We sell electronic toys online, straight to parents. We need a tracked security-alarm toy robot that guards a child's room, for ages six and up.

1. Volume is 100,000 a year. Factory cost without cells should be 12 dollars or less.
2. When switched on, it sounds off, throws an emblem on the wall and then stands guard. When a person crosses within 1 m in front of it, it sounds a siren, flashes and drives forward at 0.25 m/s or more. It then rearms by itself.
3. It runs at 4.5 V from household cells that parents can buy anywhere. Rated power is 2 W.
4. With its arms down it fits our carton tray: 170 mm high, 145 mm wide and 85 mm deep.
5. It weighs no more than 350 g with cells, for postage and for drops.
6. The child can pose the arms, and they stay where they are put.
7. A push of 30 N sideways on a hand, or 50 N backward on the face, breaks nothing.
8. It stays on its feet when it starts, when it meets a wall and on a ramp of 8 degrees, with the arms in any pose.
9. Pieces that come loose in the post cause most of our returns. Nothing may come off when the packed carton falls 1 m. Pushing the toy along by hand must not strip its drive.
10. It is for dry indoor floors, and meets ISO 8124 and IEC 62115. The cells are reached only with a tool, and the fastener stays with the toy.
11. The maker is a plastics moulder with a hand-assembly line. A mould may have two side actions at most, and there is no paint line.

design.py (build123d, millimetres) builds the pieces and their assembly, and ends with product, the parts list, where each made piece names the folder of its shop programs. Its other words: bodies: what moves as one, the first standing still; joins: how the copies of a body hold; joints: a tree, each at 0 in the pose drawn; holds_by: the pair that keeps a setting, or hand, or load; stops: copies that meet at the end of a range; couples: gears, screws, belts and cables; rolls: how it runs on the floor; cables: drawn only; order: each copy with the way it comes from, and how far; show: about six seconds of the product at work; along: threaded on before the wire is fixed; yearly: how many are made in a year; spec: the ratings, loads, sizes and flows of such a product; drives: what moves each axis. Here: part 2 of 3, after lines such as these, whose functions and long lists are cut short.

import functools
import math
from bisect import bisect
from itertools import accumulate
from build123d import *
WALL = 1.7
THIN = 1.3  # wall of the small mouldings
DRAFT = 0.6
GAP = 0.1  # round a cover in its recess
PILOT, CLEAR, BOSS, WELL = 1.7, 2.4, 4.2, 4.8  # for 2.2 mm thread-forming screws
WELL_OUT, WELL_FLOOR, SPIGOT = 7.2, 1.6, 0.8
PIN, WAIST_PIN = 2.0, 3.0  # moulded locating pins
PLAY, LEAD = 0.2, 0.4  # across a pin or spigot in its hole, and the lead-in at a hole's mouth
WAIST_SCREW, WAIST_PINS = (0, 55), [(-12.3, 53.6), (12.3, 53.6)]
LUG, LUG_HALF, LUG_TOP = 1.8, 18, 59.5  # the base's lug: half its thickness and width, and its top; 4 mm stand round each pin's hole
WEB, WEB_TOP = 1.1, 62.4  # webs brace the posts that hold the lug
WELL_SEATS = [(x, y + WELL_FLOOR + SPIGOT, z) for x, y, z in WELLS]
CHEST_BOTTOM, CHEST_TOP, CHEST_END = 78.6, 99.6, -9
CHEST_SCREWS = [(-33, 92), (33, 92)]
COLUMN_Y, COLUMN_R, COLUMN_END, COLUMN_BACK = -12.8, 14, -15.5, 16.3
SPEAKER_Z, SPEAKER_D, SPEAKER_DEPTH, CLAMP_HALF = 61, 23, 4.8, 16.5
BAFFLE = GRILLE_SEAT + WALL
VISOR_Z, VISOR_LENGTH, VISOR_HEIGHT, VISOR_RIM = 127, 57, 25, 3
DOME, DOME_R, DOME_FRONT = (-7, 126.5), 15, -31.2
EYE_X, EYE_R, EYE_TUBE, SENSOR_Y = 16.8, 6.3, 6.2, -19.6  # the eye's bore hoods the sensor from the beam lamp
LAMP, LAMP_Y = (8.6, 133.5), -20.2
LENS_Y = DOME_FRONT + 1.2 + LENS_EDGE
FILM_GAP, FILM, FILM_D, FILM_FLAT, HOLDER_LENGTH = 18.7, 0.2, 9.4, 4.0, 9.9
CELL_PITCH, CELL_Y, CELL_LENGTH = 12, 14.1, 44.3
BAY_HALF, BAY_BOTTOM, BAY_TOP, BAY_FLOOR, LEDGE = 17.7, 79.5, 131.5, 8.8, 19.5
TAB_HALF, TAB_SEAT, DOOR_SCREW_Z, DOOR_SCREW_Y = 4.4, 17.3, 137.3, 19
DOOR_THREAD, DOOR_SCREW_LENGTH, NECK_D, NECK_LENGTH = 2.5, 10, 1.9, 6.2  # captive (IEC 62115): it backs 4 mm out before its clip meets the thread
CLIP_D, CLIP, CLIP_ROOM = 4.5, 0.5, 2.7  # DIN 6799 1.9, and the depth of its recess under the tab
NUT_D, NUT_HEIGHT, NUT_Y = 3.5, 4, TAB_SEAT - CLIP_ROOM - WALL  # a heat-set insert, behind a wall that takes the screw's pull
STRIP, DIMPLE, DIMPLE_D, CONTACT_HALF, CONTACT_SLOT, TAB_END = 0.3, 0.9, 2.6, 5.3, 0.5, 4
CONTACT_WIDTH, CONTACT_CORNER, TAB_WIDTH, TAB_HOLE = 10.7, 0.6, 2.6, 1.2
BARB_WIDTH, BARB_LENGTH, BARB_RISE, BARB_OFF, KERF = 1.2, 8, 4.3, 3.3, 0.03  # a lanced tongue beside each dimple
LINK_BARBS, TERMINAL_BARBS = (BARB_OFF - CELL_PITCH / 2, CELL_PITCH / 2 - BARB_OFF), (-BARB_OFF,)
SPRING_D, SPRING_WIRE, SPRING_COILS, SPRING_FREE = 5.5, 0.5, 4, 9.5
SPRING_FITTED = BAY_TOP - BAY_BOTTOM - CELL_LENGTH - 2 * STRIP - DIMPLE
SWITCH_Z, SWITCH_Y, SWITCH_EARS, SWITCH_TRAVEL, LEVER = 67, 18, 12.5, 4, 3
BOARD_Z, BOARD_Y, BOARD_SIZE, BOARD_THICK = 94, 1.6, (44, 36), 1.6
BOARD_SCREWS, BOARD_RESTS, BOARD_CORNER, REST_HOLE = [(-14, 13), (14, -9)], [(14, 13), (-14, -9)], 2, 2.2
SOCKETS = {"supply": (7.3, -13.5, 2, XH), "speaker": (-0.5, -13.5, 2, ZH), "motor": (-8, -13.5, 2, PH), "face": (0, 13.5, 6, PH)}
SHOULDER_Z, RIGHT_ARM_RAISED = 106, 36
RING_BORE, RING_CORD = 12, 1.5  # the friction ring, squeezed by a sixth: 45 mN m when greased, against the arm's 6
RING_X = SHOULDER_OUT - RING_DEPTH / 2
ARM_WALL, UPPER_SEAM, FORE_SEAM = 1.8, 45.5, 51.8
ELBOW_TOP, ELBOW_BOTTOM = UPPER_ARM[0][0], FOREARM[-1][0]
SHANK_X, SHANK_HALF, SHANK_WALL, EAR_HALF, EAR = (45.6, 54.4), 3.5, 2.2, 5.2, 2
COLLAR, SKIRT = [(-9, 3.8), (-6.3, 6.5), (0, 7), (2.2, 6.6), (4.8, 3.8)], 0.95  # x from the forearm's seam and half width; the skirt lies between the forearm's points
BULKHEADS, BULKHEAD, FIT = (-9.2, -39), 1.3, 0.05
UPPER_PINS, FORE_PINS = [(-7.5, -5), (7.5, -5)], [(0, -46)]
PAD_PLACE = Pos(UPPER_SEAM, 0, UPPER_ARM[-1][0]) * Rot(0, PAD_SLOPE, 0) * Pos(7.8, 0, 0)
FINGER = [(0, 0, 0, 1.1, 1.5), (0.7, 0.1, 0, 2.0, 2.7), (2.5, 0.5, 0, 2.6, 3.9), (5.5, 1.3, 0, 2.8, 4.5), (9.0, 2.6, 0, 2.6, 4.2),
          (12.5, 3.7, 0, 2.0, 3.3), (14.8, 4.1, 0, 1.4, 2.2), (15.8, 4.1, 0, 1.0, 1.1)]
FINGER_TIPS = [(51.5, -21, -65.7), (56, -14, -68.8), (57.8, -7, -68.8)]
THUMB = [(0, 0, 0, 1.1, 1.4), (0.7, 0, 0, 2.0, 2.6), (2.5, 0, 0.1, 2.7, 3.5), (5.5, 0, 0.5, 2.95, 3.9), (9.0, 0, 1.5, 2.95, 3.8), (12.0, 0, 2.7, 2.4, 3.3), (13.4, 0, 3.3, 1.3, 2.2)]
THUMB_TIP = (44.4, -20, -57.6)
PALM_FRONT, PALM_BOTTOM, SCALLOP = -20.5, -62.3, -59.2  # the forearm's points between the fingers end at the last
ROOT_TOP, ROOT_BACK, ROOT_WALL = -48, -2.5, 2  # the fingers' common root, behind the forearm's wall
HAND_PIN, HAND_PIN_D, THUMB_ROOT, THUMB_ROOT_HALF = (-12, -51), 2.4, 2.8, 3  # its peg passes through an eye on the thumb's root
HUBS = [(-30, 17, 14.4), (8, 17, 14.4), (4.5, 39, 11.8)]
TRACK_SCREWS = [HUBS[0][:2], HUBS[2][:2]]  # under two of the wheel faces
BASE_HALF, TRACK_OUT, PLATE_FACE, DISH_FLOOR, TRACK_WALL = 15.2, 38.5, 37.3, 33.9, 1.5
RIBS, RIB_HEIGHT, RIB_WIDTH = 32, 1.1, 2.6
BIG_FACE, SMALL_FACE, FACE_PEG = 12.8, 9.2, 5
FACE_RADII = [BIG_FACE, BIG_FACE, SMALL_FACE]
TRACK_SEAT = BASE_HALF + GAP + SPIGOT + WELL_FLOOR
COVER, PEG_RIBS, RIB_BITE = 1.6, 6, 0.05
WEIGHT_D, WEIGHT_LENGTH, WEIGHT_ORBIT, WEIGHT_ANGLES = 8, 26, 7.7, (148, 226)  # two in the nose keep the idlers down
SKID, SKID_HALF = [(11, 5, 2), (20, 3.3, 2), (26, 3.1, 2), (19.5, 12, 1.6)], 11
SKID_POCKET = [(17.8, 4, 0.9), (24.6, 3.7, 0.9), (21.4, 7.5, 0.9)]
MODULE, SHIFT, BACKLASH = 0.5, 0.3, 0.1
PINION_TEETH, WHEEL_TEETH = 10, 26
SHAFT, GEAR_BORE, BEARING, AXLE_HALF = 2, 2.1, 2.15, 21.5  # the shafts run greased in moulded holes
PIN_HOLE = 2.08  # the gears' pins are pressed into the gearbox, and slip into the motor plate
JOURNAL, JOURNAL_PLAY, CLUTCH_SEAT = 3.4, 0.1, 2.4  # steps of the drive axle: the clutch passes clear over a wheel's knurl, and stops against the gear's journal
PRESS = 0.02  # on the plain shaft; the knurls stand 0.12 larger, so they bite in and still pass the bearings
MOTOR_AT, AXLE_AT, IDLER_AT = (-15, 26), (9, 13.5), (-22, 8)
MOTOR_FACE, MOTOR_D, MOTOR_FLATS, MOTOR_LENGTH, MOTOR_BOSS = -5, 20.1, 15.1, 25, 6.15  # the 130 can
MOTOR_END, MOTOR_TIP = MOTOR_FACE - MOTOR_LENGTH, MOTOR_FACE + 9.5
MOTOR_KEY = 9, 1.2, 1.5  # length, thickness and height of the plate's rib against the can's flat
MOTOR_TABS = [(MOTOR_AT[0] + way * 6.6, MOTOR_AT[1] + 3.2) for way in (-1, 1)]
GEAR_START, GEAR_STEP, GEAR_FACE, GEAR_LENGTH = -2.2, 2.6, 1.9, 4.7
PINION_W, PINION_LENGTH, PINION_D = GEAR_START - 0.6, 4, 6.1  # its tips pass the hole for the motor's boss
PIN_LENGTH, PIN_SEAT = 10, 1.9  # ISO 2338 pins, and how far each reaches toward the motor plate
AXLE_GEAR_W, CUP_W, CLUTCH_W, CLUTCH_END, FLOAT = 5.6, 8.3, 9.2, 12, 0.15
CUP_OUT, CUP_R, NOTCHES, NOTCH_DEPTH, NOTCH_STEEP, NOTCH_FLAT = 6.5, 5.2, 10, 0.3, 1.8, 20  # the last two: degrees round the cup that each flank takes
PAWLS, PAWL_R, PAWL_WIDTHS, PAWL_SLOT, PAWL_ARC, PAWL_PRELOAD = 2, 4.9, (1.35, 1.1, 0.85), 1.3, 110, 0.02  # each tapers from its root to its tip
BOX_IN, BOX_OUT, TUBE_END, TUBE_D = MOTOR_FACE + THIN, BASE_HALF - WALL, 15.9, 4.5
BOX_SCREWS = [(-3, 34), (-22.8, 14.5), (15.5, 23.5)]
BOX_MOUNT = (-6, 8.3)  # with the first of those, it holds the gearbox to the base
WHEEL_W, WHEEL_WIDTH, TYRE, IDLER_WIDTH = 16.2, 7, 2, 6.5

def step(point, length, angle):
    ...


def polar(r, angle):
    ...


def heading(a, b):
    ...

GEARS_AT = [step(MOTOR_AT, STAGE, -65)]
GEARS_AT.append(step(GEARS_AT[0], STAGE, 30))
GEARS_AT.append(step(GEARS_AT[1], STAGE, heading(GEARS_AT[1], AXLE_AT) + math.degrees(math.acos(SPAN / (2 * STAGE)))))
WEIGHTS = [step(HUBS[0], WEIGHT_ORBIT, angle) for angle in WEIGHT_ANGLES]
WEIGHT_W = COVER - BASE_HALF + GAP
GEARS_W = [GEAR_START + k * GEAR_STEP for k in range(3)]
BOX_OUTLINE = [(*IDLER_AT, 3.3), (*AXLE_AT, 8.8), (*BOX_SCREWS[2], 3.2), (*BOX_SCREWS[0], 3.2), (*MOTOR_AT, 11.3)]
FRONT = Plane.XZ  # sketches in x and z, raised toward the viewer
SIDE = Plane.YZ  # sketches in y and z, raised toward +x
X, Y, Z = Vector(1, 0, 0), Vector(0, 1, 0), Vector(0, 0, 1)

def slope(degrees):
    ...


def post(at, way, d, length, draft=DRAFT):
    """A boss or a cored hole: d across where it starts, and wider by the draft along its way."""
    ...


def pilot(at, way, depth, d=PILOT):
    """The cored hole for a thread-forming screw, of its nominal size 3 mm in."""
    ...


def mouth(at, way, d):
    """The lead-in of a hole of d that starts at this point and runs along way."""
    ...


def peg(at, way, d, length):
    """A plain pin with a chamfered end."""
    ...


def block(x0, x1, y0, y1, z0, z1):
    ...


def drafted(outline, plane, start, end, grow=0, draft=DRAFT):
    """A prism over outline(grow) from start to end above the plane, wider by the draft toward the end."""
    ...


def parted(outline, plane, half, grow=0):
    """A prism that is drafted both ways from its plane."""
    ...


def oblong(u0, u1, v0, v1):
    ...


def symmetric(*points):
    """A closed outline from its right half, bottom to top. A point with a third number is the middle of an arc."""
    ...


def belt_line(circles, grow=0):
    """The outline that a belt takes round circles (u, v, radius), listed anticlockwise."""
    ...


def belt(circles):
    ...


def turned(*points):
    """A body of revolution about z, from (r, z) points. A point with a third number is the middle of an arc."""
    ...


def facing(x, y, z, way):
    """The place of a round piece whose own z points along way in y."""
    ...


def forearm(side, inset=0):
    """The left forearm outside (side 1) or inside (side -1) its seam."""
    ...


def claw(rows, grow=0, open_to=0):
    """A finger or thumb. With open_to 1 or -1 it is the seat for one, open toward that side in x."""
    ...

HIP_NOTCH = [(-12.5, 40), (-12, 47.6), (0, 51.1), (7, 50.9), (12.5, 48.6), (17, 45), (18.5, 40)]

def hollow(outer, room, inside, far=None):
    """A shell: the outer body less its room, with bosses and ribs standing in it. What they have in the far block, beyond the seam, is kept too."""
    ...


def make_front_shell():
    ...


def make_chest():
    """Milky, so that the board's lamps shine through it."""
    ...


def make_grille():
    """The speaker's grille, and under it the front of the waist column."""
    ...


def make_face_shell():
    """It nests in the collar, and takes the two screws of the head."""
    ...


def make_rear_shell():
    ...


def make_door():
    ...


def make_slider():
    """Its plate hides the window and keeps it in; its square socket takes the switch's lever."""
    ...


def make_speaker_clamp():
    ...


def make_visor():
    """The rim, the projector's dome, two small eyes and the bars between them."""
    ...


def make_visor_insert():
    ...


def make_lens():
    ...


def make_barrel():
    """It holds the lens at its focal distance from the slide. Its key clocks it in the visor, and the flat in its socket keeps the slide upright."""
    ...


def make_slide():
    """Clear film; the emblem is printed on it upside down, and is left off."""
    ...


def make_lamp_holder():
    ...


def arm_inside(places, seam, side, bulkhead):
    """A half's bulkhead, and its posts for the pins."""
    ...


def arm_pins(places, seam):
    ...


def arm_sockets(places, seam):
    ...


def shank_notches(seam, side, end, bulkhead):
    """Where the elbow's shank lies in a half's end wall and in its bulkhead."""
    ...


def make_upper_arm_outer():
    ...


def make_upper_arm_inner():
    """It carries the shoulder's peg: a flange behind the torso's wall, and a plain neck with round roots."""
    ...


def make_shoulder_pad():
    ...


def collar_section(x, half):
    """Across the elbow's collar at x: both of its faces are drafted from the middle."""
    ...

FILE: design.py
def make_elbow():
    """A faceted collar on a shank that runs into both sections of the arm, with a pair of ears behind each bulkhead."""
    (inner, outer), top, bottom = SHANK_X, BULKHEADS[0] + BULKHEAD / 2 + 0.25, BULKHEADS[1] - BULKHEAD / 2 - 0.25
    with BuildPart() as elbow:
        add(parted(oblong(inner, outer, bottom - EAR, top + EAR), FRONT, SHANK_HALF))
        add([drafted(oblong(inner + SHANK_WALL, outer - SHANK_WALL, bottom, top), FRONT, way * SHANK_WALL / 2, way * 4) for way in (-1, 1)], mode=Mode.SUBTRACT)
        add([parted(oblong(inner + SHANK_WALL, outer - SHANK_WALL, z, z + EAR), FRONT, EAR_HALF, -0.05) for z in (top, bottom - EAR)])
        add(Solid.make_loft([collar_section(FORE_SEAM + x, half) for x, half in COLLAR], ruled=True))
        add(parted(oblong(FORE_SEAM + COLLAR[0][0], FORE_SEAM + COLLAR[-1][0], ELBOW_BOTTOM - SKIRT, ELBOW_BOTTOM + 1), FRONT, SHANK_HALF, -GAP))
    return elbow.part


def finger_arch(y, z):
    """The outline in which a finger leaves the forearm, for a tip at y and z."""
    widest, middle, end = FINGER[3], FINGER[5], FINGER[-1]
    return lambda g: Pos(y, z) * symmetric((widest[3] + g, -1), (widest[3] + g, widest[0]), (middle[3] + g, middle[0], 0), (end[3] + g, end[0] + g))


def finger_windows():
    """Three arches in the forearm's outer half, open to its seam, so that the fingers go in from inside."""
    far = FORE_SEAM + 14
    windows = [drafted(finger_arch(y, z), SIDE, far, FORE_SEAM - 1, GAP + FIT) for _, y, z in FINGER_TIPS]
    return [*windows, drafted(oblong(FINGER_TIPS[0][1], FINGER_TIPS[2][1], -66, SCALLOP), SIDE, far, FORE_SEAM - 1)]


def palm():
    """The room of the fingers' knuckles: it ends at the forearm's front and bottom, and narrows toward the seam."""
    return drafted(oblong(PALM_FRONT, 0, PALM_BOTTOM, ROOT_TOP), SIDE, FORE_SEAM + FIT, FORE_SEAM + 14)


def hand_pin(grow=0):
    """The end of the fingers' peg, which passes through the thumb's eye into the forearm's inner half."""
    return peg((THUMB_TIP[0] + THUMB_ROOT / 2 + GAP, *HAND_PIN), -X, HAND_PIN_D + grow, THUMB_ROOT + 1.7 + grow)


@functools.cache
def make_left_fingers():
    """Three fingers on one root, which the forearm's halves trap between them."""
    far, widest, end = FORE_SEAM + 14, FINGER[3], FINGER[-1]
    web = [*(tip[:2] for tip in FINGER_TIPS), (FINGER_TIPS[0][0], FINGER_TIPS[2][1])]
    with BuildPart() as fingers:
        for x, y, z in FINGER_TIPS:  # knuckles, up to each finger's widest line
            crest = [(FORE_SEAM, z), (x + 0.5, z), (x + widest[1] + 0.7, z + widest[0]), (x + end[1] + 0.6, z + end[0] - 3), (x + end[1] + 0.6, z + end[0] + 1), (FORE_SEAM, z + end[0] + 1)]
            add(drafted(finger_arch(y, z), SIDE, far, FORE_SEAM, FIT) & Solid.extrude(Face(FRONT * Wire.make_polygon(crest)), Y * -30))
        add(Solid.extrude(Face(Plane.XY.offset(SCALLOP + 0.8) * Wire.make_polygon(web)), Z * -5))
        add(palm(), mode=Mode.INTERSECT)
        add(forearm(1, ARM_WALL + GAP) & drafted(oblong(-25, ROOT_BACK, -66, ROOT_TOP), SIDE, far, FORE_SEAM + FIT))
        add([Pos(tip) * claw(FINGER) for tip in FINGER_TIPS])
        add(forearm(1, ARM_WALL + GAP + ROOT_WALL), mode=Mode.SUBTRACT)
        add([post((THUMB_TIP[0] + THUMB_ROOT / 2 + FIT, *HAND_PIN), X, BOSS - 0.2, 14.2), hand_pin()])
    return fingers.part


def make_right_fingers():
    with BuildPart() as fingers:
        add(make_left_fingers())
        mirror(about=Plane.YZ, mode=Mode.REPLACE)
    return fingers.part


def make_thumb():
    """It goes in from the front, and the fingers' peg locks the eye on its root."""
    eye = HAND_PIN[0] - THUMB_TIP[1], HAND_PIN[1] - THUMB_TIP[2]
    with BuildPart() as thumb:
        add(claw(THUMB))
        with BuildSketch(SIDE):
            add(Face(belt_line([(1.2, eye[1], THUMB_ROOT_HALF), (*eye, THUMB_ROOT_HALF)])))
            with Locations(eye):
                Circle((HAND_PIN_D + PLAY) / 2, mode=Mode.SUBTRACT)
        extrude(amount=THUMB_ROOT / 2, both=True)
    return thumb.part


def thumb_seat(grow):
    """It is open inward, for the mould, and forward, for the thumb."""
    way_in = [Wire.make_polygon([(thick + grow + FIT, y + 0.3, z), (-16, y + 0.7, z), (-16, -12, z), (thick + grow + FIT, -12, z)]) for z, _, y, _, thick in [*THUMB[2:-1], (THUMB[-1][0] + 2 * grow, *THUMB[-1][1:])]]
    return [Pos(THUMB_TIP) * claw(THUMB, grow, -1), Pos(THUMB_TIP) * Solid.make_loft(way_in, ruled=True)]


def thumb_slot():
    """The way of the thumb's root, on the inside of the wall."""
    return drafted(oblong(HAND_PIN[0] - 5.5, HAND_PIN[0] + 3.5, HAND_PIN[1] - THUMB_ROOT_HALF, HAND_PIN[1] + THUMB_ROOT_HALF), SIDE, THUMB_TIP[0] - THUMB_ROOT / 2 - FIT, FORE_SEAM - 3, GAP)


@functools.cache
def make_left_forearm_outer():
    with BuildPart() as half:
        add(hollow(forearm(1), forearm(1, ARM_WALL), arm_inside(FORE_PINS, FORE_SEAM, 1, BULKHEADS[1])))
        add([*arm_sockets(FORE_PINS, FORE_SEAM), *shank_notches(FORE_SEAM, 1, ELBOW_BOTTOM, BULKHEADS[1]), *finger_windows()], mode=Mode.SUBTRACT)
    return half.part


@functools.cache
def make_left_forearm_inner():
    seat = THUMB_TIP[0] - THUMB_ROOT / 2 - FIT
    inside = [*arm_inside(FORE_PINS, FORE_SEAM, -1, BULKHEADS[1]), post((seat, *HAND_PIN), -X, HAND_PIN_D + 2.8, 4)]
    with BuildPart() as half:
        add(hollow(forearm(-1), forearm(-1, ARM_WALL), inside))
        add([*shank_notches(FORE_SEAM, -1, ELBOW_BOTTOM, BULKHEADS[1]), Pos(FINGER_TIPS[0]) * claw(FINGER, 0.04, 1)], mode=Mode.SUBTRACT)
        for cutter in (*thumb_seat(0.04), thumb_slot(), hand_pin(GAP), mouth((seat, *HAND_PIN), -X, HAND_PIN_D + GAP)):
            add(cutter, mode=Mode.SUBTRACT)
        add(arm_pins(FORE_PINS, FORE_SEAM))
    return half.part


def make_right_forearm_outer():
    with BuildPart() as half:
        add(make_left_forearm_outer())
        mirror(about=Plane.YZ, mode=Mode.REPLACE)
    return half.part


def make_right_forearm_inner():
    with BuildPart() as half:
        add(make_left_forearm_inner())
        mirror(about=Plane.YZ, mode=Mode.REPLACE)
    return half.part


# Base and tracks


def base_room(inset):
    return drafted(belt(HUBS), Plane.XY, BASE_HALF - inset, -BASE_HALF - 1, -inset - 0.2)


def lug_holes():
    """They run along the robot's y, and are formed by a side core."""
    return [pilot((LUG, WAIST_SCREW[1], WAIST_SCREW[0]), -X, LUG + 7), *(post((LUG + 1, z, x), -X, WAIST_PIN + PLAY, 2 * LUG + 2, 0) for x, z in WAIST_PINS)]


def wire_slot():
    return drafted(oblong(3.5, 7, 47, 53), Plane.XY, -5, -BASE_HALF - 1)


def lug_outline(g):
    """Its foot lies in the tub's sloping roof."""
    return Wire.make_polygon([(-LUG - g, 48.2 - g), (LUG + g, 49.4 - g), (LUG + g, LUG_TOP + g), (-LUG - g, LUG_TOP + g)])


def rear_column():
    """The back of the waist column, between the tub and the hips."""
    top = HIP_NOTCH[3:]
    under_notch = lambda g: Wire.make_polygon([(top[0][0] - g, top[0][1] + 1.5 * g), *((y + g, z + g) for y, z in top[1:]), (top[-1][0] + g, 36), (top[0][0] - g, 36)])
    return post((COLUMN_BACK - COLUMN_R, 37, 0), Y, 2 * COLUMN_R, 15, 0) & parted(under_notch, Plane.XY, COLUMN_R + 1, -GAP)


def make_base():
    """A tub, open to the right, whose lug is caught between the body shells."""
    end, (top_u, top_v, top_r) = BASE_HALF + GAP + SPIGOT, HUBS[2]
    with BuildPart() as base:
        for way in (-1, 1):
            add(drafted(belt(HUBS), Plane.XY, 0, way * (BASE_HALF - 0.8), 0, -DRAFT))
            add(drafted(belt(HUBS), Plane.XY, way * (BASE_HALF - 0.8), way * BASE_HALF, -(BASE_HALF - 0.8) * slope(DRAFT), -30))
        add([parted(lug_outline, Plane.XY, LUG_HALF), post((0, WAIST_SCREW[1], WAIST_SCREW[0]), -X, BOSS + 0.4, 7, 0)])
        add([rear_column(), parted(belt(SKID), Plane.XY, SKID_HALF)])
        add([base_room(WALL), *(drafted(belt(SKID_POCKET), Plane.XY, way * 0.75, way * (SKID_HALF + 1)) for way in (-1, 1))], mode=Mode.SUBTRACT)
        add(drafted(oblong(top_u - WEB / 2, top_u + WEB / 2, top_v, top_v + top_r - 1), Plane.XY, -4, BASE_HALF - 1))  # it ties the roof under the lug to a boss
        add([post((u, v, -end), Z, BOSS, end + BASE_HALF - 1) + post((u, v, BASE_HALF - 1), Z, BOSS, end - BASE_HALF + 1, 0) for u, v in TRACK_SCREWS])
        add([pilot((u, v, way * end), Z * -way, end - 2) for u, v in TRACK_SCREWS for way in (-1, 1)], mode=Mode.SUBTRACT)
        add([post((u, v, BOX_OUT - 1), Z, TUBE_D + PLAY, 4, 0) for u, v in (AXLE_AT, IDLER_AT)], mode=Mode.SUBTRACT)
        add([post((u, v, BOX_OUT - 1), Z, CLEAR, 4, 0) for u, v in BOX_SCREWS[:1] + [BOX_MOUNT]], mode=Mode.SUBTRACT)
        add([post((*at, BOX_OUT - 3), Z, WEIGHT_D + 2.4, 3.5) for at in WEIGHTS])
        add([post((*at, WEIGHT_W + WEIGHT_LENGTH + GAP), -Z, WEIGHT_D + PLAY, 4) for at in WEIGHTS], mode=Mode.SUBTRACT)
        add([*lug_holes(), wire_slot()], mode=Mode.SUBTRACT)
    return base.part


def make_base_cover():
    """It shuts the tub behind the right track, and carries the ends of the axles' tubes, the track's bosses and the weights."""
    outline = Face(belt_line(HUBS, -WALL))
    with BuildPart() as cover:
        with BuildSketch(Plane.XY.offset(-BASE_HALF)):
            add(outline)
            add([Face(motor_outline(1.7)), Face(oblong(-25, 0.5, 28, 55)(0)), Face(oblong(-5, 20, 42.4, 55)(0))], mode=Mode.SUBTRACT)  # for the motor and its leads
            with Locations(AXLE_AT, IDLER_AT):
                Circle((TUBE_D + PLAY) / 2, mode=Mode.SUBTRACT)
            with Locations(*TRACK_SCREWS):
                Circle((BOSS + PLAY + 0.05) / 2, mode=Mode.SUBTRACT)
        extrude(amount=COVER)
        with BuildSketch(Plane.XY.offset(COVER - BASE_HALF)):
            with Locations(*WEIGHTS):
                Circle(WEIGHT_D / 2 + 1.1)
                Circle((WEIGHT_D + PLAY) / 2, mode=Mode.SUBTRACT)
            add(Face(belt_line(HUBS, -WALL - 0.05)), mode=Mode.INTERSECT)
        extrude(amount=2)
    return cover.part


def dishes(grow=0):
    """The hollows in a track's side plate, in which the wheel faces lie."""
    return [Pos(u, v) * turned((0, DISH_FLOOR - grow), (r - 3.5 + 0.6 * grow, DISH_FLOOR - grow), (r - 1.5 + 0.6 * grow, PLATE_FACE - grow), (r - 1.5 + 0.6 * grow, PLATE_FACE + 0.5), (0, PLATE_FACE + 0.5))
            for (u, v, _), r in zip(HUBS, FACE_RADII)]


def track_room(inset):
    return drafted(belt(HUBS), Plane.XY, PLATE_FACE - inset, BASE_HALF - 1, -inset).cut(*dishes(inset))


def wheel_notches():
    top = WHEEL_W + WHEEL_WIDTH + 1
    return [drafted(oblong(AXLE_AT[0] - 11.2, 30, -5, AXLE_AT[1] + 8.5), Plane.XY, top, BASE_HALF - 1), drafted(oblong(IDLER_AT[0] - 8.2, IDLER_AT[0] + 8.2, -5, 6), Plane.XY, top, BASE_HALF - 1)]


def lug_notch():
    return drafted(oblong(-LUG, LUG, 45, LUG_TOP), Plane.XY, LUG_HALF + 0.3, BASE_HALF - 1, PLAY)


def track_wells(grow=0):
    """Two screw wells and a blind socket; the wheel faces' pegs plug them."""
    floors = [TRACK_SEAT, DISH_FLOOR - FACE_PEG - 0.5, TRACK_SEAT]
    return [post((u, v, floor - grow), Z, FACE_PEG + 0.1 + 2 * grow - 2 * (DISH_FLOOR - floor) * slope(DRAFT), DISH_FLOOR - floor + 0.5 + grow) for (u, v, _), floor in zip(HUBS, floors)]


@functools.cache
def make_left_track():
    """A rigid dummy: belt, ribs and side plate in one, with the floor wheels' slots under it."""
    inner = BASE_HALF + GAP
    line, ribs = belt_line(HUBS), []
    for k in range(RIBS):
        at, along = line @ ((k + 0.35) / RIBS), line % ((k + 0.35) / RIBS)
        rib = lambda w, high, wide: Plane(at + Z * w, x_dir=-along, z_dir=Z) * Wire([Edge.make_three_point_arc((wide / 2, -0.3), (0, high), (-wide / 2, -0.3)), Edge.make_line((-wide / 2, -0.3), (wide / 2, -0.3))])
        ribs.append(Solid.make_loft([rib(inner, RIB_HEIGHT + 0.25, RIB_WIDTH + 0.8), rib(TRACK_OUT - 0.6, RIB_HEIGHT, RIB_WIDTH + 0.3), rib(TRACK_OUT, RIB_HEIGHT - 0.5, RIB_WIDTH - 0.3)], ruled=True))
    panel_u = (HUBS[0][0] + HUBS[1][0]) / 2
    with BuildPart() as track:
        add(drafted(belt(HUBS), Plane.XY, TRACK_OUT, inner))
        add(ribs)
        add([track_room(TRACK_WALL), drafted(belt(HUBS), Plane.XY, PLATE_FACE, TRACK_OUT + 1, -TRACK_WALL), *dishes(), *wheel_notches(), lug_notch()], mode=Mode.SUBTRACT)
        with BuildSketch(Plane.XY.offset(PLATE_FACE)):
            with Locations((panel_u, HUBS[0][1])):
                RectangleRounded(9, 20.5, 1.8)
        extrude(amount=1, taper=15)
        with Locations((panel_u, 13.2, PLATE_FACE - 0.1)):
            Sphere(1.8, arc_size1=0, align=(Align.CENTER, Align.CENTER, Align.MIN))
        add([post((u, v, inner), Z, WELL_OUT, DISH_FLOOR - inner - 0.5) for u, v in TRACK_SCREWS])
        add(post((*HUBS[1][:2], DISH_FLOOR - FACE_PEG - 1.8), Z, WELL_OUT + 0.3, FACE_PEG + 1.3))
        add(track_wells(), mode=Mode.SUBTRACT)
        add([post((u, v, inner), Z, d, depth, 0) for u, v in TRACK_SCREWS for d, depth in ((BOSS + PLAY, SPIGOT), (CLEAR, 4))], mode=Mode.SUBTRACT)
    return track.part


def make_right_track():
    with BuildPart() as track:
        add(make_left_track())
        mirror(about=Plane.XY, mode=Mode.REPLACE)
    return track.part


def wheel_face(r):
    """A dished dummy wheel with a hub and stud, and a hollow peg with crush ribs: it pries out to reach the track's screw. z = 0 is the floor of its dish."""
    rim, hub = PLATE_FACE - DISH_FLOOR, 0.36 * r
    with BuildPart() as face:
        add(turned((1.2, -FACE_PEG), (FACE_PEG / 2 - 0.35, -FACE_PEG), (FACE_PEG / 2 - 0.15, -FACE_PEG + 0.5), (FACE_PEG / 2 - 0.09, 0), (r - 3.6, 0), (r - 1.6, rim), (r, rim), (r - 0.1, rim + 1.2),
                   (r - 2.3, rim + 1.2), (r - 4.4, 1.2), (hub, 1.2), (hub - 0.8, 3), (1.9, 3.1), (1.45, 4.1, 0), (0.5, 4.6), (0, 4.6), (0, 2), (1.1, 2)))
        crest, grip = FACE_PEG / 2 + 0.05 + RIB_BITE, FACE_PEG - 0.8
        add([post((*polar(crest - 0.35, turn), 0), -Z, 0.7, grip, -DRAFT) for turn in range(0, 360, 360 // PEG_RIBS)])
    return face.part


def make_large_wheel_face():
    return wheel_face(BIG_FACE)


def make_small_wheel_face():
    return wheel_face(SMALL_FACE)


# Drive


def teeth(count, shift):
    """The outline of an involute spur gear, 20 degrees, with a tooth on +x."""
    pitch, pressure = MODULE * count / 2, math.radians(20)
    base, tip, root = pitch * math.cos(pressure), pitch + MODULE * (1 + shift), pitch - MODULE * (1.25 - shift)
    involute = lambda r: math.sqrt(r * r / base ** 2 - 1) - math.acos(base / r)
    half = lambda r: (MODULE * (math.pi / 2 + 2 * shift * math.tan(pressure)) - BACKLASH / 2) / (2 * pitch) + involute(pitch) - involute(max(r, base))
    edges = []
    for k in range(count):
        spot = lambda r, side, tooth=k: Vector(*polar(r, math.degrees(math.tau * tooth / count + side * half(r))))
        flank = [base, (base + tip) / 2, tip]
        edges += [Edge.make_line(spot(root, -1), spot(base, -1)), Edge.make_three_point_arc(*(spot(r, -1) for r in flank)), Edge.make_line(spot(tip, -1), spot(tip, 1)),
                  Edge.make_three_point_arc(*(spot(r, 1) for r in flank[::-1])), Edge.make_line(spot(base, 1), spot(root, 1)), Edge.make_line(spot(root, 1), spot(root, -1, k + 1))]
    return Face(Wire(edges))


def bore(d, length):
    """A shaft's hole with a lead-in at each end."""
    return turned((0, 0), (d / 2 + 0.2, 0), (d / 2, 0.3), (d / 2, length - 0.3), (d / 2 + 0.2, length), (0, length))


def blind_bore(d, depth):
    """A press seat with a lead-in, whose floor stops the shaft."""
    return turned((0, 0), (d / 2 + 0.2, 0), (d / 2, 0.3), (d / 2, depth), (0, depth))


def make_motor_pinion():
    """It is pressed on until the shaft's end meets the floor of its bore. Hub and chamfered teeth lead it through the plate and into mesh."""
    depth, tip, hub = MOTOR_TIP - PINION_W, PINION_D / 2, 1.9
    with BuildPart() as pinion:
        extrude(teeth(PINION_TEETH, SHIFT), PINION_LENGTH, dir=Z)
        add(turned((0, 0), (tip, 0), (tip, PINION_LENGTH - 0.7), (hub, PINION_LENGTH), (0, PINION_LENGTH)), mode=Mode.INTERSECT)
        add(turned((0, 1), (hub, 1), (hub, PINION_LENGTH), (hub - 0.05, depth + 0.6), (hub - 0.45, depth + 1), (0, depth + 1)))
        add([blind_bore(SHAFT - PRESS, depth), post((0, 0, depth), Z, 1, 1, 0)], mode=Mode.SUBTRACT)
    return pinion.part


def make_gear():
    with BuildPart() as gear:
        extrude(teeth(WHEEL_TEETH, -SHIFT), GEAR_FACE, dir=Z)
        extrude(teeth(PINION_TEETH, SHIFT), GEAR_LENGTH, dir=Z)
        add(bore(GEAR_BORE, GEAR_LENGTH), mode=Mode.SUBTRACT)
    return gear.part


def make_axle_gear():
    """It runs loose on the axle's journal, and drives it through the notches of its cup."""
    cup, floor, length = CUP_W - AXLE_GEAR_W, CLUTCH_W - AXLE_GEAR_W - GAP, CLUTCH_END - AXLE_GEAR_W - PLAY
    with BuildPart() as gear:
        extrude(teeth(WHEEL_TEETH, -SHIFT), cup, dir=Z)
        with BuildSketch(Plane.XY.offset(cup)):
            Circle(CUP_OUT)
        extrude(amount=length - cup, taper=1)
        with BuildSketch(Plane.XY.offset(floor)):
            Circle(CUP_R)
            with PolarLocations(0, NOTCHES):
                Polygon(polar(CUP_R - NOTCH_DEPTH, -2 * NOTCH_STEEP), (CUP_R + NOTCH_DEPTH, 0), polar(CUP_R - 0.02, NOTCH_FLAT), align=None)
        extrude(amount=length, mode=Mode.SUBTRACT)
        add(bore(JOURNAL + JOURNAL_PLAY, floor), mode=Mode.SUBTRACT)
    return gear.part


def make_clutch():
    """Two long pawls, freed by round-ended slots. The drive pulls them by the notches' steep flanks, and they let go at 24 mN m.
    A toy that is pushed forward loads the flat flanks, which let go at about 23. A click bends a pawl to 33 MPa."""
    gap = 14  # degrees from a pawl's tip to the slot that ends it
    with BuildPart() as clutch:
        with BuildSketch():
            Circle(PAWL_R)
            for turn in range(0, 360, 360 // PAWLS):
                line = [polar(PAWL_R - width - PAWL_SLOT / 2, turn + angle) for width, angle in zip(PAWL_WIDTHS, (-PAWL_ARC, (gap - PAWL_ARC) / 2, gap))]
                SlotArc(Edge.make_three_point_arc(*line), PAWL_SLOT, mode=Mode.SUBTRACT)
                SlotArc(Edge.make_line(line[-1], polar(CUP_OUT, turn + gap)), PAWL_SLOT, mode=Mode.SUBTRACT)
            with PolarLocations(0, PAWLS):
                Polygon(polar(PAWL_R - 0.3, -5), (CUP_R + NOTCH_DEPTH + PAWL_PRELOAD, 0), polar(PAWL_R + 0.1, 5), polar(PAWL_R - 0.3, 5), align=None)
        extrude(amount=CLUTCH_END - CLUTCH_W)
        add(bore(CLUTCH_SEAT - PRESS, CLUTCH_END - CLUTCH_W), mode=Mode.SUBTRACT)
    return clutch.part


def box_room(inset):
    return drafted(belt(BOX_OUTLINE), Plane.XY, BOX_OUT - inset, BOX_IN - 1, -inset - 0.2)


def make_gearbox():
    """The deep half: it takes the gears' pins, both axles and the screws. The cup of the axle gear has 0.5 mm of room all round, against 0.12 of play."""
    floor, thrust = BOX_OUT - 0.5, CLUTCH_END + FLOAT
    bosses = [(*at, w + GEAR_LENGTH + FLOAT) for at, w in zip(GEARS_AT, GEARS_W)]
    with BuildPart() as box:
        add(drafted(belt(BOX_OUTLINE), Plane.XY, BOX_IN, BOX_OUT, 0, -DRAFT))
        add(box_room(THIN - 0.1), mode=Mode.SUBTRACT)
        add([post((u, v, BOX_IN), Z, BOSS + 0.2, floor - BOX_IN) for u, v in BOX_SCREWS])
        add([peg((u, v, BOX_IN), -Z, 3.6, THIN - 0.1) for u, v in BOX_SCREWS[:2]])  # spigots for the motor plate
        add(post((*BOX_MOUNT, 5), Z, BOSS + 1.4, floor - 5))
        add([post(at, Z, 3.2, 1, 0) + post((*at[:2], at[2] + 1), Z, 3.9, floor - at[2] - 1) for at in bosses])  # their noses clear the next wheel's teeth
        add([post((*at, TUBE_END), -Z, TUBE_D, TUBE_END - thrust, 0) for at in (AXLE_AT, IDLER_AT)])
        add([Pos(at) * blind_bore(SHAFT - PRESS, PIN_LENGTH - PIN_SEAT - GEAR_LENGTH - FLOAT) for at in bosses], mode=Mode.SUBTRACT)
        add([Pos(*at, thrust) * bore(BEARING, TUBE_END - thrust) for at in (AXLE_AT, IDLER_AT)], mode=Mode.SUBTRACT)
        add([pilot((u, v, MOTOR_FACE), Z, 9) for u, v in BOX_SCREWS], mode=Mode.SUBTRACT)
        add([pilot((u, v, BOX_OUT), -Z, 7) for u, v in BOX_SCREWS[:1] + [BOX_MOUNT]], mode=Mode.SUBTRACT)
    return box.part


def motor_key(g):
    u, v = MOTOR_AT[0], MOTOR_AT[1] + MOTOR_FLATS / 2 + GAP
    return oblong(u - MOTOR_KEY[0] / 2, u + MOTOR_KEY[0] / 2, v, v + MOTOR_KEY[1])(g)


def make_motor_plate():
    """The flat half: it centres the motor on its boss and clocks it by a rib, and its two tubes reach out into the base's cover. Every hole but the third screw's has a lead-in."""
    stop = step(AXLE_AT, 3.6, heading(GEARS_AT[2], AXLE_AT))
    bosses = [(*at, w - FLOAT) for at, w in zip(GEARS_AT, GEARS_W)]
    holes = [(MOTOR_AT, MOTOR_BOSS + GAP), *((at, 3.75) for at in BOX_SCREWS[:2]), (BOX_SCREWS[2], CLEAR)]
    with BuildPart() as plate:
        with BuildSketch(Plane.XY.offset(MOTOR_FACE)):
            add(Face(belt_line(BOX_OUTLINE)))
        extrude(amount=THIN)
        add([post(at, -Z, 3.85, at[2] - MOTOR_FACE - 0.5) for at in bosses])
        add(post((*stop, AXLE_GEAR_W - FLOAT), -Z, 2.2, AXLE_GEAR_W - MOTOR_FACE - 0.5))  # it keeps the axle gear on the clutch
        add([post((*at, -TUBE_END), Z, TUBE_D, 3, 0) + post((*at, WEIGHT_W), Z, TUBE_D + 1.2, MOTOR_FACE + 0.5 - WEIGHT_W) for at in (AXLE_AT, IDLER_AT)])
        add(Solid.make_loft([Plane.XY.offset(MOTOR_FACE - w) * motor_key(g) for w, g in ((0, 0), (MOTOR_KEY[2] - 0.5, -0.02), (MOTOR_KEY[2], -0.3))], ruled=True))
        add([hole for at in bosses for hole in (post(at, -Z, PIN_HOLE, PIN_SEAT - FLOAT + GAP, 0), mouth(at, -Z, PIN_HOLE))], mode=Mode.SUBTRACT)
        add([Pos(*at, -TUBE_END) * bore(BEARING, 3) + post((*at, 3 - TUBE_END), Z, BEARING + 0.4, TUBE_END) for at in (AXLE_AT, IDLER_AT)], mode=Mode.SUBTRACT)
        add([post((*at, MOTOR_FACE), Z, d, THIN, 0) for at, d in holes], mode=Mode.SUBTRACT)
        add([mouth((*at, BOX_IN), -Z, d) for at, d in (*holes[1:3], (AXLE_AT, BEARING + 0.7))], mode=Mode.SUBTRACT)
        add(mouth((*MOTOR_AT, MOTOR_FACE), Z, holes[0][1]), mode=Mode.SUBTRACT)
    return plate.part


def motor_outline(g):
    r, flat = MOTOR_D / 2 + g, MOTOR_FLATS / 2 + g
    corner = math.sqrt(r * r - flat * flat)
    return Pos(*MOTOR_AT) * symmetric((corner, -flat), (r, 0, 0), (corner, flat))


def motor_key_notch():
    return drafted(motor_key, Plane.XY, MOTOR_FACE - MOTOR_KEY[2] - PLAY, MOTOR_FACE + 1, 0.4)


def make_motor_cover():
    with BuildPart() as cover:
        add(drafted(motor_outline, Plane.XY, MOTOR_END - THIN, MOTOR_FACE, 1.1))
        with BuildSketch(Plane.XY.offset(MOTOR_FACE)):
            for screw in BOX_SCREWS[:2]:
                add(Face(belt_line([(*MOTOR_AT, 6), (*screw, 2.7)])))
        extrude(amount=-THIN)
        add(drafted(motor_outline, Plane.XY, MOTOR_END, MOTOR_FACE + 1, GAP), mode=Mode.SUBTRACT)
        add([drafted(motor_outline, Plane.XY, MOTOR_FACE - 0.8, MOTOR_FACE, 0.3, 30), motor_key_notch()], mode=Mode.SUBTRACT)
        with BuildSketch(Plane.XY.offset(MOTOR_END)):
            with Locations(MOTOR_AT):
                Circle(5.05)
            with Locations((MOTOR_AT[0], MOTOR_TABS[0][1])):
                RectangleRounded(16.4, 3, 0.8)
        extrude(amount=-THIN, mode=Mode.SUBTRACT)
        add([post((u, v, MOTOR_FACE), -Z, CLEAR, THIN, 0) for u, v in BOX_SCREWS[:2]], mode=Mode.SUBTRACT)
    return cover.part

def axle_profile(stepped):
    """Radius and place along an axle, from end to end. The drive axle has the gear's journal and the clutch's seat."""
    r, journal, seat = SHAFT / 2, JOURNAL / 2, CLUTCH_SEAT / 2
    steps = [(r, AXLE_GEAR_W - 1.2), (journal, AXLE_GEAR_W), (journal, CLUTCH_W), (seat, CLUTCH_W), (seat, CLUTCH_END - 0.4), (r, CLUTCH_END)]
    return [(0, -AXLE_HALF), (r - 0.3, -AXLE_HALF), (r, 0.3 - AXLE_HALF), *(steps if stepped else []), (r, AXLE_HALF - 0.3), (r - 0.3, AXLE_HALF), (0, AXLE_HALF)]


def make_axle():
    """Steel wire; the knurls under the wheels and the clutch are drawn plain"""
    return turned(*axle_profile(True))


def make_idler_axle():
    return turned(*axle_profile(False))


def floor_wheel(r, width, flange=0):
    """A hub, a web on the inner side and a rim, with a flange behind it for a tyre. Pressed home on the axle's end, it stands 0.3 off the bearing."""
    rim = [(r + flange, 0), (r + flange - 0.05, 1), (r + 0.05, 1), (r - 0.05, width - 0.4)] if flange else [(r, 0), (r - 0.07, width - 0.4)]
    with BuildPart() as wheel:
        add(turned((0, 0), *rim, (r - 0.35, width), (r - 1.3, width), (r - 1.45, 1.4), (2.7, 1.4), (2.55, width), (0, width)))
        add(blind_bore(SHAFT - PRESS, AXLE_HALF - WHEEL_W), mode=Mode.SUBTRACT)
    return wheel.part


def make_drive_wheel():
    return floor_wheel(AXLE_AT[1] - TYRE, WHEEL_WIDTH, 1)


def make_idler_wheel():
    return floor_wheel(IDLER_AT[1], IDLER_WIDTH)


def make_tyre():
    r, width = AXLE_AT[1], WHEEL_WIDTH - 1.2
    with BuildPart() as tyre:
        add(turned((r - TYRE - 0.15, 0), (r, 0), (r, width), (r - TYRE - 0.15, width)))
        fillet(tyre.edges().filter_by(GeomType.CIRCLE).group_by(SortBy.RADIUS)[-1], 0.6)
    return tyre.part


# Contacts and board


def contact(length, dimples, barbs, tab=False):
    """A strip that lies against an end of the bay, with a dimple for each cell. The pad of a plus pole and the seat of a spring are alike."""
    with BuildPart() as strip:
        with BuildSketch():
            RectangleRounded(length, 2 * CONTACT_HALF, CONTACT_CORNER)
            if tab:
                with Locations((0, (TAB_END - CELL_Y) / 2)):
                    RectangleRounded(TAB_WIDTH, CELL_Y - TAB_END, CONTACT_CORNER)
                with Locations((0, TAB_END - CELL_Y + TAB_WIDTH / 2)):
                    Circle(TAB_HOLE / 2, mode=Mode.SUBTRACT)
        extrude(amount=STRIP)
        for z, mode in ((STRIP, Mode.ADD), (0, Mode.SUBTRACT)):
            with Locations(*((x, 0, z) for x in dimples)):
                Cone(DIMPLE_D / 2 + DIMPLE, DIMPLE_D / 2, DIMPLE, align=(Align.CENTER, Align.CENTER, Align.MIN), mode=mode)
        with Locations(*((x, 0, 0) for x in barbs)):
            Box(BARB_WIDTH, BARB_LENGTH, 1, mode=Mode.SUBTRACT)
        for x in barbs:
            with BuildSketch(SIDE.offset(x)):
                root, tip = -BARB_LENGTH / 2, step((-BARB_LENGTH / 2, 0), BARB_LENGTH - KERF, -BARB_RISE)
                Polygon((root, 0), tip, (tip[0], tip[1] + STRIP), (root, STRIP), align=None)
            extrude(amount=BARB_WIDTH / 2 - KERF, both=True)
    return strip.part


def make_contact_link():
    return contact(CELL_PITCH + CONTACT_WIDTH, (-CELL_PITCH / 2, CELL_PITCH / 2), LINK_BARBS)


def make_terminal():
    return contact(CONTACT_WIDTH, (0,), TERMINAL_BARBS, tab=True)


def make_cell_spring():
    with BuildPart() as spring:
        with BuildSketch():
            Circle(SPRING_D / 2)
            Circle(SPRING_D / 2 - SPRING_WIRE, mode=Mode.SUBTRACT)
        extrude(amount=SPRING_FITTED)
    return spring.part


def socket_pins(name):
    x, z, ways, (pitch, *_) = SOCKETS[name]
    return [(x + (k - (ways - 1) / 2) * pitch, z) for k in range(ways)]


def make_main_board():
    with BuildPart() as board:
        with BuildSketch():
            RectangleRounded(*BOARD_SIZE, BOARD_CORNER)
            with Locations(*BOARD_SCREWS):
                Circle(CLEAR / 2, mode=Mode.SUBTRACT)
            with Locations(*BOARD_RESTS):
                Circle(REST_HOLE / 2, mode=Mode.SUBTRACT)
            for name, (*_, series) in SOCKETS.items():
                with Locations(*socket_pins(name)):
                    Circle(series[-1] / 2, mode=Mode.SUBTRACT)
        extrude(amount=BOARD_THICK)
    return board.part


# Bought parts


def make_screw(length):
    with BuildPart() as screw:
        add(turned((0, -length), (0.2, -length), (1.1, 1.76 - length), (1.1, 0), (2.1, 0), (2.1, 1.06), (1.85, 1.5, 0), (1.4, 1.83), (0, 1.83)))
        add([block(-1.1, 1.1, -0.25, 0.25, 0.8, 2), block(-0.25, 0.25, -1.1, 1.1, 0.8, 2)], mode=Mode.SUBTRACT)
    return screw.part


def make_door_screw():
    r, neck, end = DOOR_THREAD / 2, NECK_D / 2, -DOOR_SCREW_LENGTH
    with BuildPart() as screw:
        add(turned((0, end), (r - 0.3, end), (r, end + 0.3), (r, -NECK_LENGTH), (neck, -NECK_LENGTH), (neck, 0), (2.5, 0), (2.5, 0.94), (2.1, 1.65, 0), (1.45, 2.1), (0, 2.1)))
        add([block(-1.3, 1.3, -0.3, 0.3, 0.9, 3), block(-0.3, 0.3, -1.3, 1.3, 0.9, 3)], mode=Mode.SUBTRACT)
    return screw.part


def make_door_clip():
    with BuildPart() as clip:
        with BuildSketch():
            Circle(CLIP_D / 2)
            Circle(NECK_D / 2, mode=Mode.SUBTRACT)
            Polygon((0, -0.8), (0.8, -0.8), (2.3, -1), (2.3, 1), (0.8, 0.8), (0, 0.8), align=None, mode=Mode.SUBTRACT)
        extrude(amount=CLIP)
    return clip.part


def make_door_nut():
    with BuildPart() as nut:
        with BuildSketch():
            Circle(NUT_D / 2)
            Circle(DOOR_THREAD / 2, mode=Mode.SUBTRACT)
        extrude(amount=-NUT_HEIGHT)
    return nut.part


def make_pin(d, length):
    with BuildPart() as pin:
        Cylinder(d / 2, length, align=(Align.CENTER, Align.CENTER, Align.MIN))
        chamfer(pin.edges().filter_by(GeomType.CIRCLE), d / 10)
    return pin.part


def make_friction_ring():
    with BuildPart() as ring:
        Torus((RING_BORE + RING_CORD) / 2, RING_CORD / 2)
    return ring.part


def make_cell():
    return turned((0, 0), (4.75, 0), (5.15, 0.5), (5.15, 42.6), (4.75, 43.1), (1.85, 43.1), (1.85, CELL_LENGTH), (0, CELL_LENGTH))


def make_led(d, height):
    r = d / 2
    with BuildPart() as led:
        add(turned((0, 0), (r + 0.4, 0), (r + 0.4, 1), (r, 1), (r, height - r), (0.707 * r, height - 0.293 * r, 0), (0, height)))
        add([block(way * 1, way * 1.5, -0.25, 0.25, -4, 0) for way in (-1, 1)])
    return led.part


def make_motor():
    with BuildPart() as motor:
        extrude(Face(Plane.XY.offset(MOTOR_FACE) * motor_outline(0)), MOTOR_LENGTH, dir=-Z)
        add([post((*MOTOR_AT, MOTOR_FACE), Z, MOTOR_BOSS, 1.7, 0), post((*MOTOR_AT, MOTOR_END), -Z, 9.9, 2, 0)])
        add([block(u - 0.2, u + 0.2, v - 0.9, v + 0.9, MOTOR_END - 2.5, MOTOR_END) for u, v in MOTOR_TABS])
        add(post((*MOTOR_AT, MOTOR_END), Z, SHAFT + 0.06, 30, 0), mode=Mode.SUBTRACT)
        add(post((*MOTOR_AT, MOTOR_END + 4), Z, 12.6, 18, 0), mode=Mode.SUBTRACT)
    return motor.part


def make_motor_rotor():
    with BuildPart() as rotor:
        add([post((0, 0, 0.1 - MOTOR_LENGTH), Z, SHAFT, MOTOR_LENGTH + 9.4, 0), post((0, 0, 4.15 - MOTOR_LENGTH), Z, 12, 17.7, 0)])
    return rotor.part


def make_speaker():
    with BuildPart() as speaker:
        r = SPEAKER_D / 2
        add(turned((0, 0.6), (4, 0.6), (r - 1.5, 1), (r - 1.2, 0), (r, 0), (r, 2.2), (8, 2.8), (7, 2.8), (7, SPEAKER_DEPTH), (0, SPEAKER_DEPTH)))
        add([block(way * 1.5, way * 4, -9.8, -7.8, 2, 3.1) for way in (-1, 1)])
    return speaker.part


def make_switch():
    with BuildPart() as switch:
        with BuildSketch():
            RectangleRounded(2 * SWITCH_EARS + 4.4, 6, 1.5)
            with GridLocations(2 * SWITCH_EARS, 1, 2, 1):
                Circle(CLEAR / 2, mode=Mode.SUBTRACT)
        extrude(amount=-0.5)
        add(block(-7.5, 7.5, -3, 3, -6, -0.5))
        add([block(x - 0.25, x + 0.25, -0.9, 0.9, -9, -6) for x in (-SWITCH_TRAVEL, 0, SWITCH_TRAVEL)])
        reach = (LEVER + SWITCH_TRAVEL) / 2
        add([block(-reach, reach, -1.6, 1.6, -1, 0), block(-reach - 2.5, reach + 2.5, -2.3, 2.3, -3.1, -0.9)], mode=Mode.SUBTRACT)
    return switch.part


def make_switch_lever():
    with BuildPart() as lever:
        add([block(-LEVER / 2, LEVER / 2, -LEVER / 2, LEVER / 2, -1, 5), block(-3.5, 3.5, -2.25, 2.25, -3.1, -0.95)])
    return lever.part


def make_socket(name):
    """JST header, top entry; the slot in its wall takes the plug's key."""
    _, _, ways, (pitch, reach, above, below, height, _, hole) = SOCKETS[name]
    half = (ways - 1) * pitch / 2 + reach
    with BuildPart() as socket:
        add(block(-half, half, -below, above, 0, height))
        add([block(0.5 - half, half - 0.5, 0.5 - below, above - 0.5, 1.5, height), block(-0.6, 0.6, above - 0.5, above, 2.5, height)], mode=Mode.SUBTRACT)
        add([post(((k - (ways - 1) / 2) * pitch, 0, 0), -Z, hole - 0.05, 3.4, 0) for k in range(ways)])
    return socket.part


def make_plug(name):
    _, _, ways, (pitch, reach, above, below, _, top, _) = SOCKETS[name]
    half, low, high = (ways - 1) * pitch / 2 + reach - 0.48, 0.5 - below, above - 0.5
    with BuildPart() as plug:
        add([block(-half, half, low, high, 1.5, top), block(-0.5, 0.5, high, above, 3, top), block(-half - 0.45, half + 0.45, low, high, top - 1, top)])
    return plug.part


# Places


def in_base(u, v, w, turn=0, way=1):
    """The place of a piece whose own z points along way in x."""
    return SIDE.location * Pos(u, v, w) * Rot(0, 0, turn) * Rot(0 if way > 0 else 180, 0, 0)


def on_board(x, z):
    return facing(x, BOARD_Y - BOARD_THICK, BOARD_Z + z, -1)


def gear_turns():
    """How far each gear stands turned, from the motor on, so that its teeth lie in the gaps of the pinion before it."""
    turns, centres = [0], [MOTOR_AT, *GEARS_AT, AXLE_AT]
    for a, b in zip(centres, centres[1:]):
        turns.append(heading(b, a) - (180 + (turns[-1] - heading(a, b)) * PINION_TEETH) / WHEEL_TEETH)
    return turns


TURNS = gear_turns()
LEFT = Pos(0, 0, SHOULDER_Z)
RIGHT = LEFT * Rot(-RIGHT_ARM_RAISED, 0, 0)
ARMS = [LEFT, RIGHT * Rot(0, 0, 180)]  # for the pieces that both arms share
FILM_Y = LENS_Y + FILM_GAP
PROJECTOR_Y = FILM_Y + FILM + HOLDER_LENGTH + 1
SWITCH_ON = facing(-SWITCH_TRAVEL / 2, SWITCH_Y, SWITCH_Z, 1)
bay_bottom = lambda x, rise=0: Pos(x, CELL_Y, BAY_BOTTOM + rise)
bay_top = lambda x, rise=0: Pos(x, CELL_Y, BAY_TOP - rise) * Rot(0, 180, 0)
CELL_ENDS = [lambda rise: bay_bottom(CELL_PITCH, rise), lambda rise: bay_top(0, rise), lambda rise: bay_bottom(-CELL_PITCH, rise)]  # where each minus pole lies

if __name__ == "__main__":
    long_screw, short_screw = make_screw(8), make_screw(6.5)
    upper_outer, upper_inner, pad, elbow, thumb, ring = make_upper_arm_outer(), make_upper_arm_inner(), make_shoulder_pad(), make_elbow(), make_thumb(), make_friction_ring()
    gear, pin, drive_wheel, tyre, idler_wheel = make_gear(), make_pin(SHAFT, PIN_LENGTH), make_drive_wheel(), make_tyre(), make_idler_wheel()
    large_face, small_face, spring, cell, link, terminal = make_large_wheel_face(), make_small_wheel_face(), make_cell_spring(), make_cell(), make_contact_link(), make_terminal()
    small_led, weight = make_led(3, 5.16), make_pin(WEIGHT_D, WEIGHT_LENGTH)
    assembly = Compound(children=[
        make_rear_shell(),  # Rear shell-1
        make_front_shell(),  # Front shell-1
        make_face_shell(),  # Face shell-1
        make_chest(),  # Chest-1
        make_grille(),  # Grille-1
        make_door(),  # Battery door-1
        facing(0, DOOR_SCREW_Y, DOOR_SCREW_Z, 1) * make_door_screw(),  # Door screw-1
        facing(0, TAB_SEAT, DOOR_SCREW_Z, -1) * make_door_clip(),  # Door clip-1
        facing(0, NUT_Y, DOOR_SCREW_Z, 1) * make_door_nut(),  # Door nut-1
        *[facing(*at, 1) * long_screw for at in WELL_SEATS],  # Long screw
        *[facing(x, CHEST_END + WALL, z, 1) * long_screw for x, z in CHEST_SCREWS],  # Long screw
        *[in_base(u, v, way * TRACK_SEAT, 0, way) * long_screw for way in (1, -1) for u, v in TRACK_SCREWS],  # Long screw
        *[in_base(u, v, MOTOR_FACE - THIN * (k < 2), 0, -1) * long_screw for k, (u, v) in enumerate(BOX_SCREWS)],  # Long screw
        *[in_base(u, v, BASE_HALF) * short_screw for u, v in (BOX_SCREWS[0], BOX_MOUNT)],  # Short screw
        *[on_board(x, z) * short_screw for x, z in BOARD_SCREWS],  # Short screw
        *[facing(way * SWITCH_EARS, SWITCH_Y - 0.5, SWITCH_Z, -1) * short_screw for way in (-1, 1)],  # Short screw
        *[facing(way * CLAMP_HALF, BAFFLE + SPEAKER_DEPTH + WALL, SPEAKER_Z, 1) * short_screw for way in (-1, 1)],  # Short screw
        make_visor(),  # Visor-1
        make_visor_insert(),  # Visor insert-1
        facing(DOME[0], LENS_Y, DOME[1], -1) * make_lens(),  # Lens-1
        facing(DOME[0], LENS_Y, DOME[1], 1) * make_barrel(),  # Projector barrel-1
        facing(DOME[0], FILM_Y, DOME[1], 1) * make_slide(),  # Projector slide-1
        facing(DOME[0], FILM_Y + FILM, DOME[1], 1) * make_lamp_holder(),  # Lamp holder-1
        facing(DOME[0], PROJECTOR_Y, DOME[1], -1) * make_led(5, 8.6),  # Projector LED-1
        facing(LAMP[0], LAMP_Y, LAMP[1], -1) * small_led,  # Beam LED-1
        facing(EYE_X, SENSOR_Y, VISOR_Z, -1) * small_led,  # Infrared sensor-1
        facing(0, BAFFLE, SPEAKER_Z, 1) * make_speaker(),  # Speaker-1
        facing(0, BAFFLE + SPEAKER_DEPTH, SPEAKER_Z, 1) * make_speaker_clamp(),  # Speaker clamp-1
        facing(0, SWITCH_Y, SWITCH_Z, 1) * make_switch(),  # Slide switch-1
        SWITCH_ON * make_switch_lever(),  # Switch lever-1
        SWITCH_ON * make_slider(),  # Slider-1
        facing(0, BOARD_Y, BOARD_Z, -1) * make_main_board(),  # Main board-1
        on_board(*SOCKETS["supply"][:2]) * make_socket("supply"),  # Supply socket-1
        on_board(*SOCKETS["supply"][:2]) * make_plug("supply"),  # Supply plug-1
        on_board(*SOCKETS["speaker"][:2]) * make_socket("speaker"),  # Speaker socket-1
        on_board(*SOCKETS["speaker"][:2]) * make_plug("speaker"),  # Speaker plug-1
        on_board(*SOCKETS["motor"][:2]) * make_socket("motor"),  # Socket-1
        on_board(*SOCKETS["motor"][:2]) * make_plug("motor"),  # Plug-1
        on_board(*SOCKETS["face"][:2]) * make_socket("face"),  # Face socket-1
        on_board(*SOCKETS["face"][:2]) * make_plug("face"),  # Face plug-1
        *[place * link for place in (bay_bottom(-CELL_PITCH / 2), bay_top(CELL_PITCH / 2))],  # Contact link
        *[place * terminal for place in (bay_bottom(CELL_PITCH), bay_top(-CELL_PITCH))],  # Battery terminal
        *[end(STRIP) * spring for end in CELL_ENDS],  # Cell spring
        *[end(STRIP + SPRING_FITTED) * cell for end in CELL_ENDS],  # Cell
        *[arm * upper_outer for arm in ARMS],  # Upper arm outer
        *[arm * upper_inner for arm in ARMS],  # Upper arm inner
        *[arm * PAD_PLACE * pad for arm in ARMS],  # Shoulder pad
        *[arm * Pos(RING_X, 0, 0) * Rot(0, 90, 0) * ring for arm in ARMS],  # Friction ring
        *[arm * elbow for arm in ARMS],  # Elbow link
        LEFT * make_left_forearm_outer(),  # Left forearm outer-1
        LEFT * make_left_forearm_inner(),  # Left forearm inner-1
        RIGHT * make_right_forearm_outer(),  # Right forearm outer-1
        RIGHT * make_right_forearm_inner(),  # Right forearm inner-1
        LEFT * make_left_fingers(),  # Left fingers-1
        RIGHT * make_right_fingers(),  # Right fingers-1
        *[arm * Pos(way * THUMB_TIP[0], *THUMB_TIP[1:]) * thumb for arm, way in ((LEFT, 1), (RIGHT, -1))],  # Thumb
        in_base(0, 0, 0) * make_base(),  # Base-1
        in_base(0, 0, 0) * make_base_cover(),  # Base cover-1
        *[in_base(*at, WEIGHT_W) * weight for at in WEIGHTS],  # Nose weight
        in_base(0, 0, 0) * make_left_track(),  # Left track-1
        in_base(0, 0, 0) * make_right_track(),  # Right track-1
        *[in_base(u, v, way * DISH_FLOOR, 0, way) * large_face for way in (1, -1) for u, v, _ in HUBS[:2]],  # Large wheel face
        *[in_base(*HUBS[2][:2], way * DISH_FLOOR, 0, way) * small_face for way in (1, -1)],  # Small wheel face
        in_base(0, 0, 0) * make_gearbox(),  # Gearbox-1
        in_base(0, 0, 0) * make_motor_plate(),  # Motor plate-1
        in_base(0, 0, 0) * make_motor_cover(),  # Motor cover-1
        in_base(0, 0, 0) * make_motor(),  # Motor-1
        in_base(*MOTOR_AT, MOTOR_FACE) * make_motor_rotor(),  # Motor rotor-1
        in_base(*MOTOR_AT, PINION_W, TURNS[0]) * make_motor_pinion(),  # Motor pinion-1
        *[in_base(*at, w, turn) * gear for at, w, turn in zip(GEARS_AT, GEARS_W, TURNS[1:])],  # Gear
        *[in_base(*at, w - PIN_SEAT) * pin for at, w in zip(GEARS_AT, GEARS_W)],  # Gear pin
        in_base(*AXLE_AT, AXLE_GEAR_W, TURNS[4]) * make_axle_gear(),  # Axle gear-1
        in_base(*AXLE_AT, CLUTCH_W, TURNS[4]) * make_clutch(),  # Clutch-1
        in_base(*AXLE_AT, 0) * make_axle(),  # Axle-1
        in_base(*IDLER_AT, 0) * make_idler_axle(),  # Idler axle-1
        *[in_base(*AXLE_AT, way * WHEEL_W, 0, way) * drive_wheel for way in (1, -1)],  # Drive wheel
        *[in_base(*AXLE_AT, way * (WHEEL_W + 1), 0, way) * tyre for way in (1, -1)],  # Tyre
        *[in_base(*IDLER_AT, way * WHEEL_W, 0, way) * idler_wheel for way in (1, -1)],  # Idler wheel
    ])

RED, WHITE, BLACK = "#cf2233 plastic", "#f4eeee plastic", "#151515 plastic"
LEFTWARD, RIGHTWARD, FORWARD, BACKWARD = [1, 0, 0], [-1, 0, 0], [0, -1, 0], [0, 1, 0]


def made(name, finish, material="ABS", **more):
    return {name: {"folder": name.lower().replace(" ", "_"), "material": material, "finish": finish, **more}}


def copies(name, *numbers):
    return [f"{name}-{n}" for n in numbers]


def put(names, way=None, travel=30, **more):
    return {"put": [names] if isinstance(names, str) else names, **({"from": way, "travel": travel} if way else {}), **more}


def arm_copies(side, n):
    return [f"Upper arm inner-{n}", f"Upper arm outer-{n}", f"Shoulder pad-{n}", f"Friction ring-{n}", f"Elbow link-{n}", f"{side} forearm inner-1", f"{side} forearm outer-1",
            f"Thumb-{n}", f"{side} fingers-1"]


def arm_joins(side, n):
    """The halves are cemented along their seams, and trap elbow, fingers and thumb."""
    inner, outer, pad, _, _, fore_inner, fore_outer, *_ = arm_copies(side, n)
    return [[inner, outer, "glue"], [pad, outer, "glue"], [fore_inner, fore_outer, "glue"]]


def arm_steps(side, n):
    inner, outer, pad, ring, elbow, fore_inner, fore_outer, thumb, fingers = arm_copies(side, n)
    out, inward = (LEFTWARD, RIGHTWARD) if n == 1 else (RIGHTWARD, LEFTWARD)
    up = list((ARMS[n - 1] * PAD_PLACE).z_axis.direction)
    ahead = list(((LEFT if n == 1 else RIGHT) * Rot(90, 0, 0)).z_axis.direction)
    return {"group": f"{side.lower()} arm", "steps": [put(fore_inner), put(thumb, ahead, 20), put(fingers, out), put(elbow, out), put(fore_outer, out), put(inner, inward), put(outer, out),
                                                      put(pad, up, 10), put(ring, in_place="opened")]}


def wire(colour, start, *points):
    """A lead of 28 AWG through points, which leaves its first one along start. Its last point is followed by the way in which it arrives."""
    spots = [Vector(p) for p in points[:-1]]
    ways = [Vector(start), *((c - b).normalized() + (b - a).normalized() for a, b, c in zip(spots, spots[1:], spots[2:])), Vector(points[-1])]
    return {"d": 0.9, "finish": f"{colour} plastic", "through": [["frame", list(p), list(w.normalized())] for p, w in zip(spots, ways)]}


def to_plug(name, way, side):
    """The last points of a lead that comes from above (side 1) or below (-1) and turns into one way of a plug."""
    x, z = socket_pins(name)[way]
    y, z = BOARD_Y - BOARD_THICK - SOCKETS[name][3][5], BOARD_Z + z - 0.5
    return (x, y - 4.5, z + side * 4), (x, y, z), BACKWARD


UP, DOWN = [0, 0, 1], [0, 0, -1]
HEADERS, PLUGS = (["Supply socket-1", "Speaker socket-1", "Socket-1", "Face socket-1"], ["Supply plug-1", "Speaker plug-1", "Plug-1", "Face plug-1"])
connector = lambda name, grams: {"bought": name, "finish": WHITE, "material": "PA6", "grams": grams}
